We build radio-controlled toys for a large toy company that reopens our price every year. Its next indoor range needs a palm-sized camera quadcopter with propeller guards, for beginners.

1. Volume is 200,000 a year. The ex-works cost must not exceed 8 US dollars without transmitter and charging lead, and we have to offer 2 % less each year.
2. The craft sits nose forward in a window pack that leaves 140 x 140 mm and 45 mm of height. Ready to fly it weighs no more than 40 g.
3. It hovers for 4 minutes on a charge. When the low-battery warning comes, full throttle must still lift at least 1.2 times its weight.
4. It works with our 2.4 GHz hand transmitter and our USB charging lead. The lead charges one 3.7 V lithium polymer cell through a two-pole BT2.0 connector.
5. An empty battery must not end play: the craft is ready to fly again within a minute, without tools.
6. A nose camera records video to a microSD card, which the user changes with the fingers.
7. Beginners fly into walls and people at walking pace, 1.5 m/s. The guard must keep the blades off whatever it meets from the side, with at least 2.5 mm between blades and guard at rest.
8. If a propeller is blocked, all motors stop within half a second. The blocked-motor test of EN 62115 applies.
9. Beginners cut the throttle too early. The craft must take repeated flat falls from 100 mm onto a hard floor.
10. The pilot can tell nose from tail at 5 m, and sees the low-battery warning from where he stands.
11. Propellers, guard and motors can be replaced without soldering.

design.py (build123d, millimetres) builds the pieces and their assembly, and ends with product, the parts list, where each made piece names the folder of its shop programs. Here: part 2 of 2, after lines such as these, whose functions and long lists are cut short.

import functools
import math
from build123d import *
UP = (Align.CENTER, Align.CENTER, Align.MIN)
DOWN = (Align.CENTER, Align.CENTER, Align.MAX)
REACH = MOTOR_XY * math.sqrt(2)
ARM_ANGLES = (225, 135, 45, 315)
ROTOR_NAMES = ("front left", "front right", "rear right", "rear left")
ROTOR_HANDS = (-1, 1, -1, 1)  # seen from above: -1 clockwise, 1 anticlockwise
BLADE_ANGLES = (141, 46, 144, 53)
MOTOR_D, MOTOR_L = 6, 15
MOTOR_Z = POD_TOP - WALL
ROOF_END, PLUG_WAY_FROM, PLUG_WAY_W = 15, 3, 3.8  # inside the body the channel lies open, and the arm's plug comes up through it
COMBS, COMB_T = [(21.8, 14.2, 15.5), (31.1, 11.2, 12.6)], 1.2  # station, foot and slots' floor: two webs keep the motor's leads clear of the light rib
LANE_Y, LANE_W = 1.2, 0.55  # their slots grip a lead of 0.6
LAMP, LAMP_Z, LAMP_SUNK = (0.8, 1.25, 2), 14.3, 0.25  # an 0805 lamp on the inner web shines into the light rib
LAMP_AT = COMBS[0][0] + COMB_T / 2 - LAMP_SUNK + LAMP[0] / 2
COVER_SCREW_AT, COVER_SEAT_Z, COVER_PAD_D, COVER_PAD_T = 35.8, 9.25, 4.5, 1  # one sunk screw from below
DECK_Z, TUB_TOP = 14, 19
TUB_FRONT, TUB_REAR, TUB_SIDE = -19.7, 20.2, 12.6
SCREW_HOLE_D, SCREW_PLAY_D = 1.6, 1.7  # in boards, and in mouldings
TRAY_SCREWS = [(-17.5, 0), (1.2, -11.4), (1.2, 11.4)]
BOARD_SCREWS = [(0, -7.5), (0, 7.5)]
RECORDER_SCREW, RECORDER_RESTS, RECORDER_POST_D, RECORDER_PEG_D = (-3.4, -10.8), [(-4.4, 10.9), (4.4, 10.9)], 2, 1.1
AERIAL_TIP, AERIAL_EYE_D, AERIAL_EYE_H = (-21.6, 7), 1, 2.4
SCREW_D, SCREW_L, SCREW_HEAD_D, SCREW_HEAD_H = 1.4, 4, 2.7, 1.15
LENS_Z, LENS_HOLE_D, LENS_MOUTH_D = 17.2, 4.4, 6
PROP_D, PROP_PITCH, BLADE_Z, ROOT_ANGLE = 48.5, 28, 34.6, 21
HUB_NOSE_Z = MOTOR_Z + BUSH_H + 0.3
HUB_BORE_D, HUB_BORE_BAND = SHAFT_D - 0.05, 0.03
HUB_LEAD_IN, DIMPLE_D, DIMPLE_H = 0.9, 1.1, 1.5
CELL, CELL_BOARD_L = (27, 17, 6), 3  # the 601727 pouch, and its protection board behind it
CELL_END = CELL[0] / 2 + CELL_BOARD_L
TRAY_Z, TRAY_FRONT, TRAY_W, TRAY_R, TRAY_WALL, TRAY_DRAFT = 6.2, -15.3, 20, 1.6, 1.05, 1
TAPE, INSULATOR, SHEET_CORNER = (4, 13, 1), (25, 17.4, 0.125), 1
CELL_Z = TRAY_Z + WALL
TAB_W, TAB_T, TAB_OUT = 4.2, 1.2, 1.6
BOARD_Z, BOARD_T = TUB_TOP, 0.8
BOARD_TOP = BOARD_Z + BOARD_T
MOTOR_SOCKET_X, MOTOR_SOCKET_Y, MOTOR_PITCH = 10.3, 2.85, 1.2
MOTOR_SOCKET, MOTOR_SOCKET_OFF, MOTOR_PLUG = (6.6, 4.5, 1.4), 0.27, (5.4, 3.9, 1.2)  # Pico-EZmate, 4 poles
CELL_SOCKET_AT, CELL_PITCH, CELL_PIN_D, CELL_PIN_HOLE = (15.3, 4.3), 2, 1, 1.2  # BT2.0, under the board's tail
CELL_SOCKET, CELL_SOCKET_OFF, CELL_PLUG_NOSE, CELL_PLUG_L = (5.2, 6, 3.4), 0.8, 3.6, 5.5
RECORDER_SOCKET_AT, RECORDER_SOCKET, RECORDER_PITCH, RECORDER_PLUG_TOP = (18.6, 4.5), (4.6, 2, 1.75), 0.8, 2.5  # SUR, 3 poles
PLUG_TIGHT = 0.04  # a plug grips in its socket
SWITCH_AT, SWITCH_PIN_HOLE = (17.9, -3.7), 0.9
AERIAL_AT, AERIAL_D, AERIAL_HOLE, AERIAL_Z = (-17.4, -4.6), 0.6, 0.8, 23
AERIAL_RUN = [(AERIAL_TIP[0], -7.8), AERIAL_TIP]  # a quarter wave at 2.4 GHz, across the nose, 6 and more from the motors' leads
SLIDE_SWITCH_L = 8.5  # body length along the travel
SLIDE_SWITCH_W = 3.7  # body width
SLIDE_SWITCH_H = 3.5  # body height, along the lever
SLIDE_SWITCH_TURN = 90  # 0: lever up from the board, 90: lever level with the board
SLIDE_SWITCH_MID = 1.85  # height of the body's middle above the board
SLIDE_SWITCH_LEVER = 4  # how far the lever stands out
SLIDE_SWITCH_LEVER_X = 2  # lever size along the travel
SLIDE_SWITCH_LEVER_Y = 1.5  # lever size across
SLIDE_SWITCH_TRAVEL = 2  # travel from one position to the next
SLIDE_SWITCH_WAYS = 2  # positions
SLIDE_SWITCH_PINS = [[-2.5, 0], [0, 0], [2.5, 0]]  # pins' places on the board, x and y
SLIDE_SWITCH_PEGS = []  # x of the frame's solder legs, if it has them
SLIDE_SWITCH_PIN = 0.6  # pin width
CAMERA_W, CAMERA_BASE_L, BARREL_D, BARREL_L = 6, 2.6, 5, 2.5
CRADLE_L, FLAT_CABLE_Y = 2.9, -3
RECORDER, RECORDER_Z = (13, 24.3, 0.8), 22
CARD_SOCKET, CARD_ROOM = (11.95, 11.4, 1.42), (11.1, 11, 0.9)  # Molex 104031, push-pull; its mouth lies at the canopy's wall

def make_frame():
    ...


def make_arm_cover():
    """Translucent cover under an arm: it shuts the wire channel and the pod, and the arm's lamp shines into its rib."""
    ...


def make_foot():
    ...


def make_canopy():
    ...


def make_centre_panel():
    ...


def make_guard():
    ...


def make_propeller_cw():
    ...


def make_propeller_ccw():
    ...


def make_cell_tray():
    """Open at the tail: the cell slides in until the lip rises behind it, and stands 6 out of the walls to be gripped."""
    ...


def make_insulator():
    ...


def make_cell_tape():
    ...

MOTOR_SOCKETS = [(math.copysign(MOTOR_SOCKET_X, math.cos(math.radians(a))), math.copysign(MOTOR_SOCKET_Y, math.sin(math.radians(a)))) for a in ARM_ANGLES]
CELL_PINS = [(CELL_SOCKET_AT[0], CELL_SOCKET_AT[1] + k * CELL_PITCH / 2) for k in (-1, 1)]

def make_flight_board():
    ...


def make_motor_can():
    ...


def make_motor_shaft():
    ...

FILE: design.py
def make_screw():
    with BuildPart() as screw:
        Cylinder(SCREW_HEAD_D / 2, SCREW_HEAD_H, align=UP)
        fillet(screw.edges().group_by(Axis.Z)[-1], 0.5)
        Cylinder(SCREW_D / 2, SCREW_L - 1.1, align=DOWN)
        with Locations((0, 0, 1.1 - SCREW_L)):
            Cone(0.15, SCREW_D / 2, 1.1, align=DOWN)
        with Locations((0, 0, SCREW_HEAD_H)):
            for turn in (0, 90):
                Box(1.5, 0.35, 0.6, align=DOWN, rotation=(0, 0, turn), mode=Mode.SUBTRACT)
    return screw.part


def make_cell():
    length, width, thick = CELL
    with BuildPart() as cell:
        Box(*CELL, align=UP)
        fillet(cell.edges().filter_by(Axis.X), 1.6)
        fillet(cell.faces().sort_by(Axis.X)[0].edges(), 0.6)
        with Locations(((length + CELL_BOARD_L) / 2, 0)):  # protection board under tape
            Box(CELL_BOARD_L, width - 3.4, thick - 1, align=UP)
    return cell.part


def cell_plug_nose(tight):
    """Its two bevelled corners key it. The origin lies on the board's underside, between the socket's pins."""
    length, width, height = CELL_SOCKET
    with BuildPart() as nose:
        with Locations((CELL_SOCKET_OFF + length - CELL_PLUG_NOSE / 2, 0, -height / 2)):
            Box(CELL_PLUG_NOSE, width - 1 + tight, height - 1)
        chamfer(nose.edges().filter_by(Axis.X).group_by(Axis.Z)[0], 0.7)
    return nose.part


def make_cell_socket():
    length, _, height = CELL_SOCKET
    with BuildPart() as socket:  # BT2.0, right angle
        with Locations((CELL_SOCKET_OFF + length / 2, 0)):
            Box(*CELL_SOCKET, align=DOWN)
        add(cell_plug_nose(0), mode=Mode.SUBTRACT)
        for y in (-CELL_PITCH / 2, CELL_PITCH / 2):
            with BuildLine() as path:
                FilletPolyline((0, y, BOARD_T + 0.6), (0, y, -height / 2), (CELL_SOCKET_OFF + 0.5, y, -height / 2), radius=0.7)
            with BuildSketch(Plane.XY.offset(BOARD_T + 0.6)):
                with Locations((0, y)):
                    Circle(CELL_PIN_D / 2)
            sweep(path=path.line)
    return socket.part


def make_cell_plug():
    length, width, height = CELL_SOCKET
    with BuildPart() as body:
        add(cell_plug_nose(PLUG_TIGHT))
        with Locations((CELL_SOCKET_OFF + length + CELL_PLUG_L / 2, 0, -height / 2)):
            Box(CELL_PLUG_L, width, height)
            with Locations((0.6, 0, -height / 2), (0.6, 0, height / 2)):  # grooves to pinch it by
                with GridLocations(1.1, 0, 3, 1):
                    Box(0.5, width, 0.5, mode=Mode.SUBTRACT)
    return body.part


def motor_plug_body(tight):
    """It is pressed in from above, and its leads leave level toward -Y; so it fits one way only."""
    width, length, height = MOTOR_PLUG
    with BuildPart() as body:
        with Locations((0, (length - MOTOR_SOCKET[1]) / 2 - MOTOR_SOCKET_OFF, MOTOR_SOCKET[2] + 0.15)):
            Box(width - 0.6, length, height, align=DOWN)
            with Locations((0, 0.4)):
                Box(width + tight, length - 0.8, height, align=DOWN)
    return body.part


def make_motor_socket():
    with BuildPart() as socket:
        with Locations((0, -MOTOR_SOCKET_OFF)):
            Box(*MOTOR_SOCKET, align=UP)
        add(motor_plug_body(0), mode=Mode.SUBTRACT)
    return socket.part


def make_motor_plug():
    return motor_plug_body(PLUG_TIGHT)


def recorder_plug_body(tight):
    width, depth, height = RECORDER_SOCKET
    with BuildPart() as body:
        with Locations((0, 0, height)):
            Box(width - 1.4 + tight, depth - 0.8, height - 0.4, align=DOWN)
            Box(width - 0.8, depth - 0.6, RECORDER_PLUG_TOP - height, align=UP)
            with Locations((0, depth / 2 - 0.3)):  # key
                Box(0.8, 0.6, height - 0.4, align=DOWN)
    return body.part


def make_recorder_socket():
    with BuildPart() as socket:
        Box(*RECORDER_SOCKET, align=UP)
        add(recorder_plug_body(0), mode=Mode.SUBTRACT)
    return socket.part


def make_recorder_plug():
    return recorder_plug_body(PLUG_TIGHT)


def make_lamp():
    with BuildPart() as lamp:  # it shines along x
        Box(*LAMP)
        chamfer(lamp.faces().sort_by(Axis.X)[-1].edges().filter_by(Axis.Y), 0.3)
    return lamp.part


def make_slide_switch_body():
    run = SLIDE_SWITCH_TRAVEL * (SLIDE_SWITCH_WAYS - 1)
    with BuildPart() as body:
        with Locations(Location((0, 0, SLIDE_SWITCH_MID), (SLIDE_SWITCH_TURN, 0, 0))):
            Box(SLIDE_SWITCH_L - 0.4, SLIDE_SWITCH_W - 0.4, SLIDE_SWITCH_H)  # base
            with Locations((0, 0, 0.4)):
                Box(SLIDE_SWITCH_L, SLIDE_SWITCH_W, SLIDE_SWITCH_H - 0.8)  # steel frame folded round it
            with Locations((0, 0, SLIDE_SWITCH_H / 2)):
                Box(SLIDE_SWITCH_LEVER_X + run + 0.2, SLIDE_SWITCH_LEVER_Y + 0.2, 2, mode=Mode.SUBTRACT)
        with Locations(*[(x, y, -1.2) for x, y in SLIDE_SWITCH_PINS]):
            Box(SLIDE_SWITCH_PIN, 0.4, 4)
        for x in SLIDE_SWITCH_PEGS:
            with Locations((x, 0, -1)):
                Box(0.3, 1.1, 4)
    return body.part


def make_slide_switch_lever():
    with BuildPart() as lever:  # drawn at the -x end of its travel
        with Locations(Location((-SLIDE_SWITCH_TRAVEL * (SLIDE_SWITCH_WAYS - 1) / 2, 0, SLIDE_SWITCH_MID), (SLIDE_SWITCH_TURN, 0, 0))):
            with Locations((0, 0, SLIDE_SWITCH_H / 2 - 0.95)):
                Box(SLIDE_SWITCH_LEVER_X, SLIDE_SWITCH_LEVER_Y, SLIDE_SWITCH_LEVER + 0.95, align=(Align.CENTER, Align.CENTER, Align.MIN))
    return lever.part


def make_aerial():
    with BuildPart() as aerial:
        with BuildLine() as path:
            FilletPolyline((*AERIAL_AT, BOARD_Z - 0.5), *[(x, y, AERIAL_Z) for x, y in [AERIAL_AT] + AERIAL_RUN], (*AERIAL_TIP, DECK_Z + 0.5), radius=1.2)
        with BuildSketch(Plane.XY.offset(BOARD_Z - 0.5)):
            with Locations(AERIAL_AT):
                Circle(AERIAL_D / 2)
        sweep(path=path.line)
    return aerial.part


def make_camera():
    with BuildPart() as camera:  # it looks along z
        Box(CAMERA_W, CAMERA_W, CAMERA_BASE_L, align=UP)
        Cylinder(BARREL_D / 2, CAMERA_BASE_L + BARREL_L, align=UP)
        with Locations((0, 0, CAMERA_BASE_L + BARREL_L)):
            Cone(0.7, 1.6, 0.6, align=DOWN, mode=Mode.SUBTRACT)
    return camera.part


def make_recorder():
    with BuildPart() as recorder:
        Box(*RECORDER, align=UP)
        with Locations(RECORDER_SCREW):
            Hole(SCREW_HOLE_D / 2)
        with Locations(*RECORDER_RESTS):
            Hole(RECORDER_PEG_D / 2 + 0.1)
        with Locations((0, RECORDER[1] / 2, RECORDER[2])):
            Box(*CARD_SOCKET, align=(Align.CENTER, Align.MAX, Align.MIN))
            with Locations((0, 0, CARD_SOCKET[2] / 2)):
                Box(*CARD_ROOM, align=(Align.CENTER, Align.MAX, Align.CENTER), mode=Mode.SUBTRACT)
        with Locations((1, -6, RECORDER[2])):  # video chip
            Box(5, 5, 0.8, align=UP)
        with Locations((1.2 - RECORDER[0] / 2, FLAT_CABLE_Y, RECORDER[2])):  # socket of the camera's flat cable
            Box(2.4, 5.4, 1, align=UP)
    return recorder.part


# ---------------------------------------------------------------- wiring

def arm_lead(k, pin):
    """One of an arm's four leads, along the channel, up through the board's bay and into its plug. The motor's take the outer pins, and lie in the combs' slots."""
    angle, (x, y) = ARM_ANGLES[k], MOTOR_SOCKETS[k]
    out, off = math.copysign(1, y), (2.5 - pin) * MOTOR_PITCH
    side = -math.copysign(1, off * x)
    if pin in (1, 4):
        lane, (inner, outer) = side * LANE_Y, [(u, side * LANE_Y, floor - 0.45) for u, _, floor in COMBS]
        in_arm = [((REACH, lane, MOTOR_Z - MOTOR_L + 0.4), (0, 0, -1)), ((REACH, lane, 13.4), (0, 0, -1)), ((REACH - 2.2, lane, 11.2), (-1, 0, 0)),
                  ((COVER_SCREW_AT, side * 1.85, 11.3), (-1, 0, 0.1)), (outer, (-1, 0, 0.25)), (inner, (-1, 0, 0.1))]
    else:
        lane, back = side * LANE_Y / 3, LAMP_AT - LAMP[0] / 2
        in_arm = [((back, lane, LAMP_Z - 0.6), (-1, 0, 0)), ((back - 1.4, lane, LAMP_Z - 0.6), (-1, 0, 0))]
    in_arm += [((ROOF_END + 0.3, lane, DECK_Z + 1.1), (-1, 0, 0)), ((ROOF_END - 2.1, lane, DECK_Z + 3.5), (0, 0, 1))]
    turned = lambda v: list(Vector(v).rotate(Axis.Z, angle))
    plug = [x + out * off, y + out * (MOTOR_SOCKET[1] / 2 + MOTOR_SOCKET_OFF), BOARD_TOP + MOTOR_SOCKET[2] - 0.45]
    return [["frame", turned(at), turned(way)] for at, way in in_arm] + [["frame", plug, [0, -out, 0]]]


def cell_lead(y):
    """From the protection board aft, and in a half turn up into the plug."""
    end, low, high = CELL_SOCKET_AT[0] + CELL_SOCKET_OFF + CELL_SOCKET[0] + CELL_PLUG_L, CELL_Z + CELL[2] / 2 - 0.5, BOARD_Z - CELL_SOCKET[2] / 2
    return [["frame", [CELL_END, y, low], [1, 0, 0]], ["frame", [end, y, low], [1, 0, 0]],
            ["frame", [end + (high - low) / 2, y, (low + high) / 2], [0, 0, 1]], ["frame", [end, y, high], [-1, 0, 0]]]


def recorder_lead(k):
    (x, y), off, top = RECORDER_SOCKET_AT, k * RECORDER_PITCH, BOARD_TOP + RECORDER_PLUG_TOP
    return [["frame", [RECORDER[0] / 2 - 1, off - 1, RECORDER_Z + RECORDER[2] + 0.2], [1, 0, 0.1]],
            ["frame", [x - 1.8, y + off, top + 1.8], [1, 0, 0]], ["frame", [x, y + off, top], [0, 0, -1]]]


CAMERA_CABLE = [["frame", [TUB_FRONT - 0.2, 0, LENS_Z + CAMERA_W / 2], [0, 0, 1]], ["frame", [TUB_FRONT + 1.8, 0, RECORDER_Z + 0.2], [1, 0, 0]],
                ["frame", [-RECORDER[0] / 2, FLAT_CABLE_Y, RECORDER_Z + RECORDER[2] + 0.5], [1, 0, 0]]]

if __name__ == "__main__":
    arms = [Rot(0, 0, a) for a in ARM_ANGLES]
    motors = [a * Pos(REACH, 0, MOTOR_Z) for a in arms]
    props = [Pos(m.position.X, m.position.Y, BLADE_Z) * Rot(0, 0, a) for m, a in zip(motors, BLADE_ANGLES)]
    sockets = [Pos(x, y, BOARD_TOP) * Rot(0, 0, 180 * (y > 0)) for x, y in MOTOR_SOCKETS]
    recorder_socket = Pos(*RECORDER_SOCKET_AT, BOARD_TOP) * Rot(0, 0, -90)
    tray_front = Pos(TRAY_FRONT + TRAY_WALL, 0, DECK_Z) * Rot(0, 90 - TRAY_DRAFT, 0)
    switch = Pos(*SWITCH_AT, BOARD_TOP) * Rot(0, 0, 90)
    cover, foot, can, shaft, screw = make_arm_cover(), make_foot(), make_motor_can(), make_motor_shaft(), make_screw()
    cw, ccw, motor_socket, motor_plug, lamp = make_propeller_cw(), make_propeller_ccw(), make_motor_socket(), make_motor_plug(), make_lamp()
    assembly = Compound(children=[
        Location() * make_frame(),  # Frame-1
        Location() * make_canopy(),  # Canopy-1
        Location() * make_centre_panel(),  # Centre panel-1
        Location() * make_guard(),  # Guard-1
        Location() * make_cell_tray(),  # Cell tray-1
        *[a * cover for a in arms[:2]],  # Front arm cover
        *[a * cover for a in arms[2:]],  # Rear arm cover
        *[a * Pos(REACH, 0) * foot for a in arms],  # Foot
        *[m * can for m in motors],  # Motor can
        *[m * shaft for m in motors],  # Motor shaft
        props[0] * cw,  # Red propeller CW-1
        props[1] * ccw,  # Red propeller CCW-1
        props[2] * cw,  # White propeller CW-1
        props[3] * ccw,  # White propeller CCW-1
        Pos(0, 0, BOARD_Z) * make_flight_board(),  # Flight board-1
        *[s * motor_socket for s in sockets],  # Motor socket
        *[s * motor_plug for s in sockets],  # Motor plug
        *[a * Pos(LAMP_AT, 0, LAMP_Z) * lamp for a in arms],  # Lamp
        recorder_socket * make_recorder_socket(),  # Recorder socket-1
        recorder_socket * make_recorder_plug(),  # Recorder plug-1
        Pos(*CELL_SOCKET_AT, BOARD_Z) * make_cell_socket(),  # Cell socket-1
        Pos(*CELL_SOCKET_AT, BOARD_Z) * make_cell_plug(),  # Cell plug-1
        switch * make_slide_switch_body(),  # Switch body-1
        switch * make_slide_switch_lever(),  # Switch lever-1
        Location() * make_aerial(),  # Aerial-1
        Pos(0, 0, RECORDER_Z) * make_recorder(),  # Recorder-1
        Pos(TUB_FRONT, 0, LENS_Z) * Rot(0, -90, 0) * make_camera(),  # Camera-1
        Pos(0, 0, DECK_Z - INSULATOR[2]) * make_insulator(),  # Insulator-1
        tray_front * Pos(DECK_Z - CELL_Z - CELL[2] / 2, 0) * make_cell_tape(),  # Cell tape-1
        Pos(0, 0, CELL_Z) * make_cell(),  # Cell-1
        *[Pos(x, y, BOARD_TOP) * screw for x, y in BOARD_SCREWS],  # Screw
        Pos(*RECORDER_SCREW, RECORDER_Z + RECORDER[2]) * screw,  # Screw
        *[Pos(x, y, DECK_Z - TAB_T) * Rot(180, 0, 0) * screw for x, y in TRAY_SCREWS],  # Screw
        *[a * Pos(COVER_SCREW_AT, 0, COVER_SEAT_Z) * Rot(180, 0, 0) * screw for a in arms],  # Screw
    ])

    FOUR = range(1, 5)
    COVERS = ["Front arm cover-1", "Front arm cover-2", "Rear arm cover-1", "Rear arm cover-2"]
    PROPS = ["Red propeller CW-1", "Red propeller CCW-1", "White propeller CW-1", "White propeller CCW-1"]
    ROTORS = [f"{name} rotor" for name in ROTOR_NAMES]
    SOLDERED = [*[f"Motor socket-{k}" for k in FOUR], "Recorder socket-1", "Aerial-1"]
    MOTOR = "coreless motor 6 x 15, shaft 0.8, 3.7 V, 43000 rpm, 1.9 ohm"  # two are brushed for each direction, told apart by their leads
    SLIDE_SWITCH = "slide switch SPDT, 8.5 x 3.7, 2 mm travel, lever 4, right angle"
    ABOVE, BELOW = [0, 0, 1], [0, 0, -1]
    spin = lambda turns: {name: 360 * turns for name in ROTORS}

    product = {
        "name": "Mini camera quadcopter with propeller guard",
        "yearly": 200000,
        "pieces": {
            "Frame": {"folder": "frame", "material": "ABS", "finish": "#17171a plastic"},
            "Canopy": {"folder": "canopy", "material": "ABS", "finish": "#e0282c plastic"},
            "Centre panel": {"folder": "centre_panel", "material": "ABS", "finish": "#202024 plastic"},
            "Guard": {"folder": "guard", "material": "PA6", "finish": "#1b1b1e plastic"},
            "Cell tray": {"folder": "cell_tray", "material": "ABS", "finish": "#17171a plastic"},
            "Front arm cover": {"folder": "arm_cover", "material": "PP", "finish": "#e2603f plastic"},
            "Rear arm cover": {"folder": "arm_cover", "material": "PP", "finish": "#f58f45 plastic"},
            "Foot": {"folder": "foot", "material": "TPE", "finish": "black rubber"},
            "Red propeller CW": {"folder": "propeller_cw", "material": "PP", "finish": "#ee2f42 plastic"},
            "Red propeller CCW": {"folder": "propeller_ccw", "material": "PP", "finish": "#ee2f42 plastic"},
            "White propeller CW": {"folder": "propeller_cw", "material": "PP", "finish": "white plastic"},
            "White propeller CCW": {"folder": "propeller_ccw", "material": "PP", "finish": "white plastic"},
            "Flight board": {"folder": "flight_board", "material": "FR4", "finish": "green"},
            "Insulator": {"folder": "insulator", "material": "PET", "finish": "clear"},
            "Cell tape": {"folder": "cell_tape", "material": "foam", "finish": "white foam"},
            "Motor can": {"bought": MOTOR, "material": "steel, nickel plated", "finish": "nickel", "grams": 1.6},
            "Motor shaft": {"bought": MOTOR, "material": "stainless steel", "finish": "steel", "grams": 0.087},
            # the thermistor lies on the protection board, so the cell has two leads
            "Cell": {"bought": "lithium polymer pouch cell 601727, 3.7 V, 200 mAh, 40 C, 8 A, 6 x 17 x 30 with protection board and thermistor", "material": "foil pouch, lithium polymer", "finish": "silver foil", "grams": 5.2},
            "Camera": {"bought": "camera module 0.3 MP, 6 x 6, fixed focus, with flat cable", "material": "plastic and glass", "finish": "black plastic", "grams": 0.25},
            "Recorder": {"bought": "video recorder module with push-pull microSD socket, 3.0 to 4.2 V, 0.4 W", "material": "circuit board", "finish": "#1c5c34 plastic", "grams": 1.05},
            "Motor socket": {"bought": "Pico-EZmate 78171-0004 socket, 4 poles, 1.2 mm, 2.5 A", "material": "LCP", "finish": "#efe9d8 plastic", "grams": 0.05},
            "Motor plug": {"bought": "Pico-EZmate 78172-0004 plug, 4 poles, 1.2 mm, 2.5 A", "material": "LCP", "finish": "black plastic", "grams": 0.04},
            "Lamp": {"bought": "LED 0805 on two leads, orange, 2 V, 20 mA", "material": "epoxy", "finish": "#ffb060 plastic", "grams": 0.02},
            "Recorder socket": {"bought": "SUR 0.8 socket BM03B-SURS, 3 poles, 0.5 A", "material": "PA66", "finish": "#efe9d8 plastic", "grams": 0.03},
            "Recorder plug": {"bought": "SUR 0.8 plug 03SUR-32S, 3 poles, 0.5 A", "material": "PA66", "finish": "white plastic", "grams": 0.02},
            "Cell socket": {"bought": "BT2.0 socket, 2 poles, right angle, 9 A", "material": "PA66", "finish": "white plastic", "grams": 0.22},
            "Cell plug": {"bought": "BT2.0 plug, 2 poles, keyed, 9 A", "material": "PA66", "finish": "white plastic", "grams": 0.25},
            "Switch body": {"bought": SLIDE_SWITCH, "material": "zinc steel", "finish": "zinc steel", "grams": 0.24},
            "Switch lever": {"bought": SLIDE_SWITCH, "material": "pom", "finish": "black plastic", "grams": 0.04},
            "Aerial": {"bought": "wire aerial 2.4 GHz, insulated, 31 mm", "material": "copper wire in pvc", "finish": "black plastic", "grams": 0.03},
            "Screw": {"bought": "TAPPING 1.4x4"},
        },
        "bodies": {"frame": ["Frame-1"], **{name: [f"Motor shaft-{k}", prop] for k, name, prop in zip(FOUR, ROTORS, PROPS)}, "switch": ["Switch lever-1"]},
        "joins": [
            *[[f"Motor can-{k}", "Frame-1", "press"] for k in FOUR],  # on four ribs, and shut in between the cap and the cover's spigot
            *[[prop, f"Motor shaft-{k}", "press"] for k, prop in zip(FOUR, PROPS)],  # 0.05 tight over 2.8 of the plain shaft; it is levered off to be changed
            *[[f"Foot-{k}", name, "press"] for k, name in zip(FOUR, COVERS)],  # stretched over the peg's barb
            ["Guard-1", "Frame-1", "snap"], ["Canopy-1", "Frame-1", "snap"], ["Cell-1", "Cell tray-1", "snap"],
            ["Centre panel-1", "Canopy-1", "glue"], ["Camera-1", "Frame-1", "glue"], *[[f"Lamp-{k}", "Frame-1", "glue"] for k in FOUR],
            *[[name, "Flight board-1", "solder"] for name in SOLDERED + ["Switch body-1", "Cell socket-1"]],
            # the plugs hold by their friction locks and contacts, and come out by hand
            *[[f"Motor plug-{k}", f"Motor socket-{k}", "press"] for k in FOUR], ["Recorder plug-1", "Recorder socket-1", "press"], ["Cell plug-1", "Cell socket-1", "press"],
            # insulator and tape are adhesive on one face; the tape cushions the cell's nose, and presses the cell against the lip
            ["Insulator-1", "Frame-1", "glue"], ["Cell tape-1", "Cell tray-1", "glue"],
        ],
        # only its bore holds and drives a propeller, so that is held closer than the rest of the moulding
        "tolerances": {prop.removesuffix("-1"): {"features": [{"at": [0, 0, HUB_NOSE_Z + 2 * HUB_LEAD_IN - BLADE_Z], "d": HUB_BORE_D, "size": [-HUB_BORE_BAND, HUB_BORE_BAND]}]}
                       for prop in PROPS},
        "joints": [
            *[{"name": name, "type": "hinge", "on": "frame", "moves": name, "at": list(m.position), "axis": [0, 0, hand]} for name, m, hand in zip(ROTORS, motors, ROTOR_HANDS)],
            {"name": "power", "type": "slide", "on": "frame", "moves": "switch", "at": [*SWITCH_AT, BOARD_TOP + SLIDE_SWITCH_MID], "axis": [0, 1, 0], "range": [0, SLIDE_SWITCH_TRAVEL]},
        ],
        # A motor gives 0.8 mN m an ampere, and stalls at 1.9 A with 1.5 mN m. Hovering takes 0.48 mN m at 15,700 rpm and 0.66 A.
        # With 3.7 V on the board a propeller turns 20,000 rpm on 1.0 A and lifts 13 g, so the four lift 1.6 times the flying mass of 32 g.
        # Cell, protection, leads and plug have 0.11 ohm: in flight they lift 1.7 times on a full cell, 1.45 at 3.7 V and 1.35 when the lamps call it down at 3.5 V.
        "drives": [{"joint": name, "by": [f"Motor can-{k}", f"Motor shaft-{k}"], "rated": 0.0005, "peak": 0.0015, "speed": 120000} for k, name in zip(FOUR, ROTORS)],
        "balances": True,
        # Rails
        #   VBAT, 3.7 V, 2.7 A hovering, 4.2 A at full throttle and 7.6 A with all four motors stalled, from the cell (8 A) by two AWG 24 leads and its plug (9 A),
        #     to the four arms' sockets and the switch. In flight it sags to 3.1 V at the worst.
        #   VSW, 3.7 V, 0.17 A, behind the switch and held up by 47 uF: regulator, and recorder by three AWG 32 leads (supply, ground, trigger); the camera hangs on the recorder's flat cable.
        #   +3V0, 60 mA, from the regulator: controller, gyro, radio, and each arm's lamp (6 mA) by two AWG 30 leads in the motor's plug, whose contacts take AWG 28 to 30.
        #   Each motor, 0.66 A hovering, 1.0 A at full throttle and 1.9 A stalled: two AWG 28 leads to its plug (2.5 A), a low-side MOSFET (5.7 A), a Schottky diode,
        #     100 nF against brush noise, and a 30 milliohm shunt. The controller reads each shunt and the cell's divider,
        #     and stops all motors when one takes over 0.32 A for each volt on the board (1.2 A at 3.7 V) for 0.3 s.
        #   Switched off, the gates' pull-downs cut all motors; the cell's plug cuts everything.
        #   The cell is taken out to be charged. Its USB charging lead, like the transmitter, is a product of its own.
        "cables": [
            *[{"d": 0.6, "finish": f"{colour} plastic", "through": arm_lead(k, pin)} for k, hand in enumerate(ROTOR_HANDS)
              for pin, colour in zip((1, 4), ("red", "blue") if hand < 0 else ("white", "black"))],
            *[{"d": 0.5, "finish": f"{colour} plastic", "through": arm_lead(k, pin)} for k in range(4) for pin, colour in ((2, "black"), (3, "yellow"))],
            *[{"d": 1.1, "finish": f"{colour} plastic", "through": cell_lead(y)} for (_, y), colour in zip(CELL_PINS, ("red", "black"))],
            *[{"d": 0.4, "finish": f"{colour} plastic", "through": recorder_lead(k)} for k, colour in ((-1, "red"), (0, "yellow"), (1, "black"))],
            {"d": 0.2, "finish": "#b9772a plastic", "through": CAMERA_CABLE},
        ],
        # All leads come with their plugs on; an arm's motor and lamp share one. Before the cover goes on, that plug is put up through the deck,
        # and the motor's leads are pressed into the combs. The board then goes down with the leads standing in its bays.
        "order": [
            {"put": ["Frame-1"]},
            *[{"put": [f"Motor can-{k}", f"Motor shaft-{k}"], "from": BELOW, "travel": 30} for k in FOUR],
            {"put": [f"Lamp-{k}" for k in FOUR], "from": BELOW, "travel": 12},
            {"put": COVERS, "from": BELOW, "travel": 12},
            {"put": [f"Screw-{k}" for k in range(7, 11)], "from": BELOW, "travel": 14},
            {"put": [f"Foot-{k}" for k in FOUR], "from": BELOW, "travel": 6},
            {"put": ["Camera-1"], "from": ABOVE, "travel": 18},
            {"group": "flight controller", "steps": [
                {"put": ["Flight board-1"]},
                {"put": SOLDERED, "from": ABOVE, "travel": 12},
                {"put": ["Cell socket-1"], "from": BELOW, "travel": 8},
                {"put": ["Switch body-1", "Switch lever-1"], "from": ABOVE, "travel": 12}]},
            {"put": ["@flight controller"], "from": ABOVE, "travel": 20},
            {"put": ["Screw-1", "Screw-2"], "from": ABOVE, "travel": 15},
            {"put": [f"Motor plug-{k}" for k in FOUR], "from": ABOVE, "travel": 12},
            {"put": ["Recorder-1"], "from": ABOVE, "travel": 15},
            {"put": ["Screw-3"], "from": ABOVE, "travel": 15},
            {"put": ["Recorder plug-1"], "from": ABOVE, "travel": 12},
            {"put": ["Insulator-1"], "from": BELOW, "travel": 16},
            {"group": "cell bay", "steps": [{"put": ["Cell tray-1"]}, {"put": ["Cell tape-1"], "path": [[3, 0, 0], [0, 0, 10]]}]},
            {"put": ["@cell bay"], "from": BELOW, "travel": 16},
            {"put": [f"Screw-{k}" for k in range(4, 7)], "from": BELOW, "travel": 18},
            {"group": "hood", "steps": [{"put": ["Canopy-1"]}, {"put": ["Centre panel-1"], "from": ABOVE, "travel": 6}]},
            {"put": ["@hood"], "from": ABOVE, "travel": 25},
            {"put": ["Guard-1"], "from": ABOVE, "travel": 16},
            {"put": PROPS, "from": ABOVE, "travel": 10},
            {"put": ["Cell-1"], "from": [1, 0, 0], "travel": 45},
            {"put": ["Cell plug-1"], "from": [1, 0, 0], "travel": 12},
        ],
        "show": [
            {"move": {"power": SLIDE_SWITCH_TRAVEL}, "seconds": 0.6},
            {"light": True, "seconds": 0.4},
            {"move": spin(2), "seconds": 1.5},
            {"move": spin(14), "seconds": 3.5, "steady": True},
        ],
        "spec": {"grams": 28, "volts": 3.7, "watts": 9.5, "run_hours": 0.07},
    }
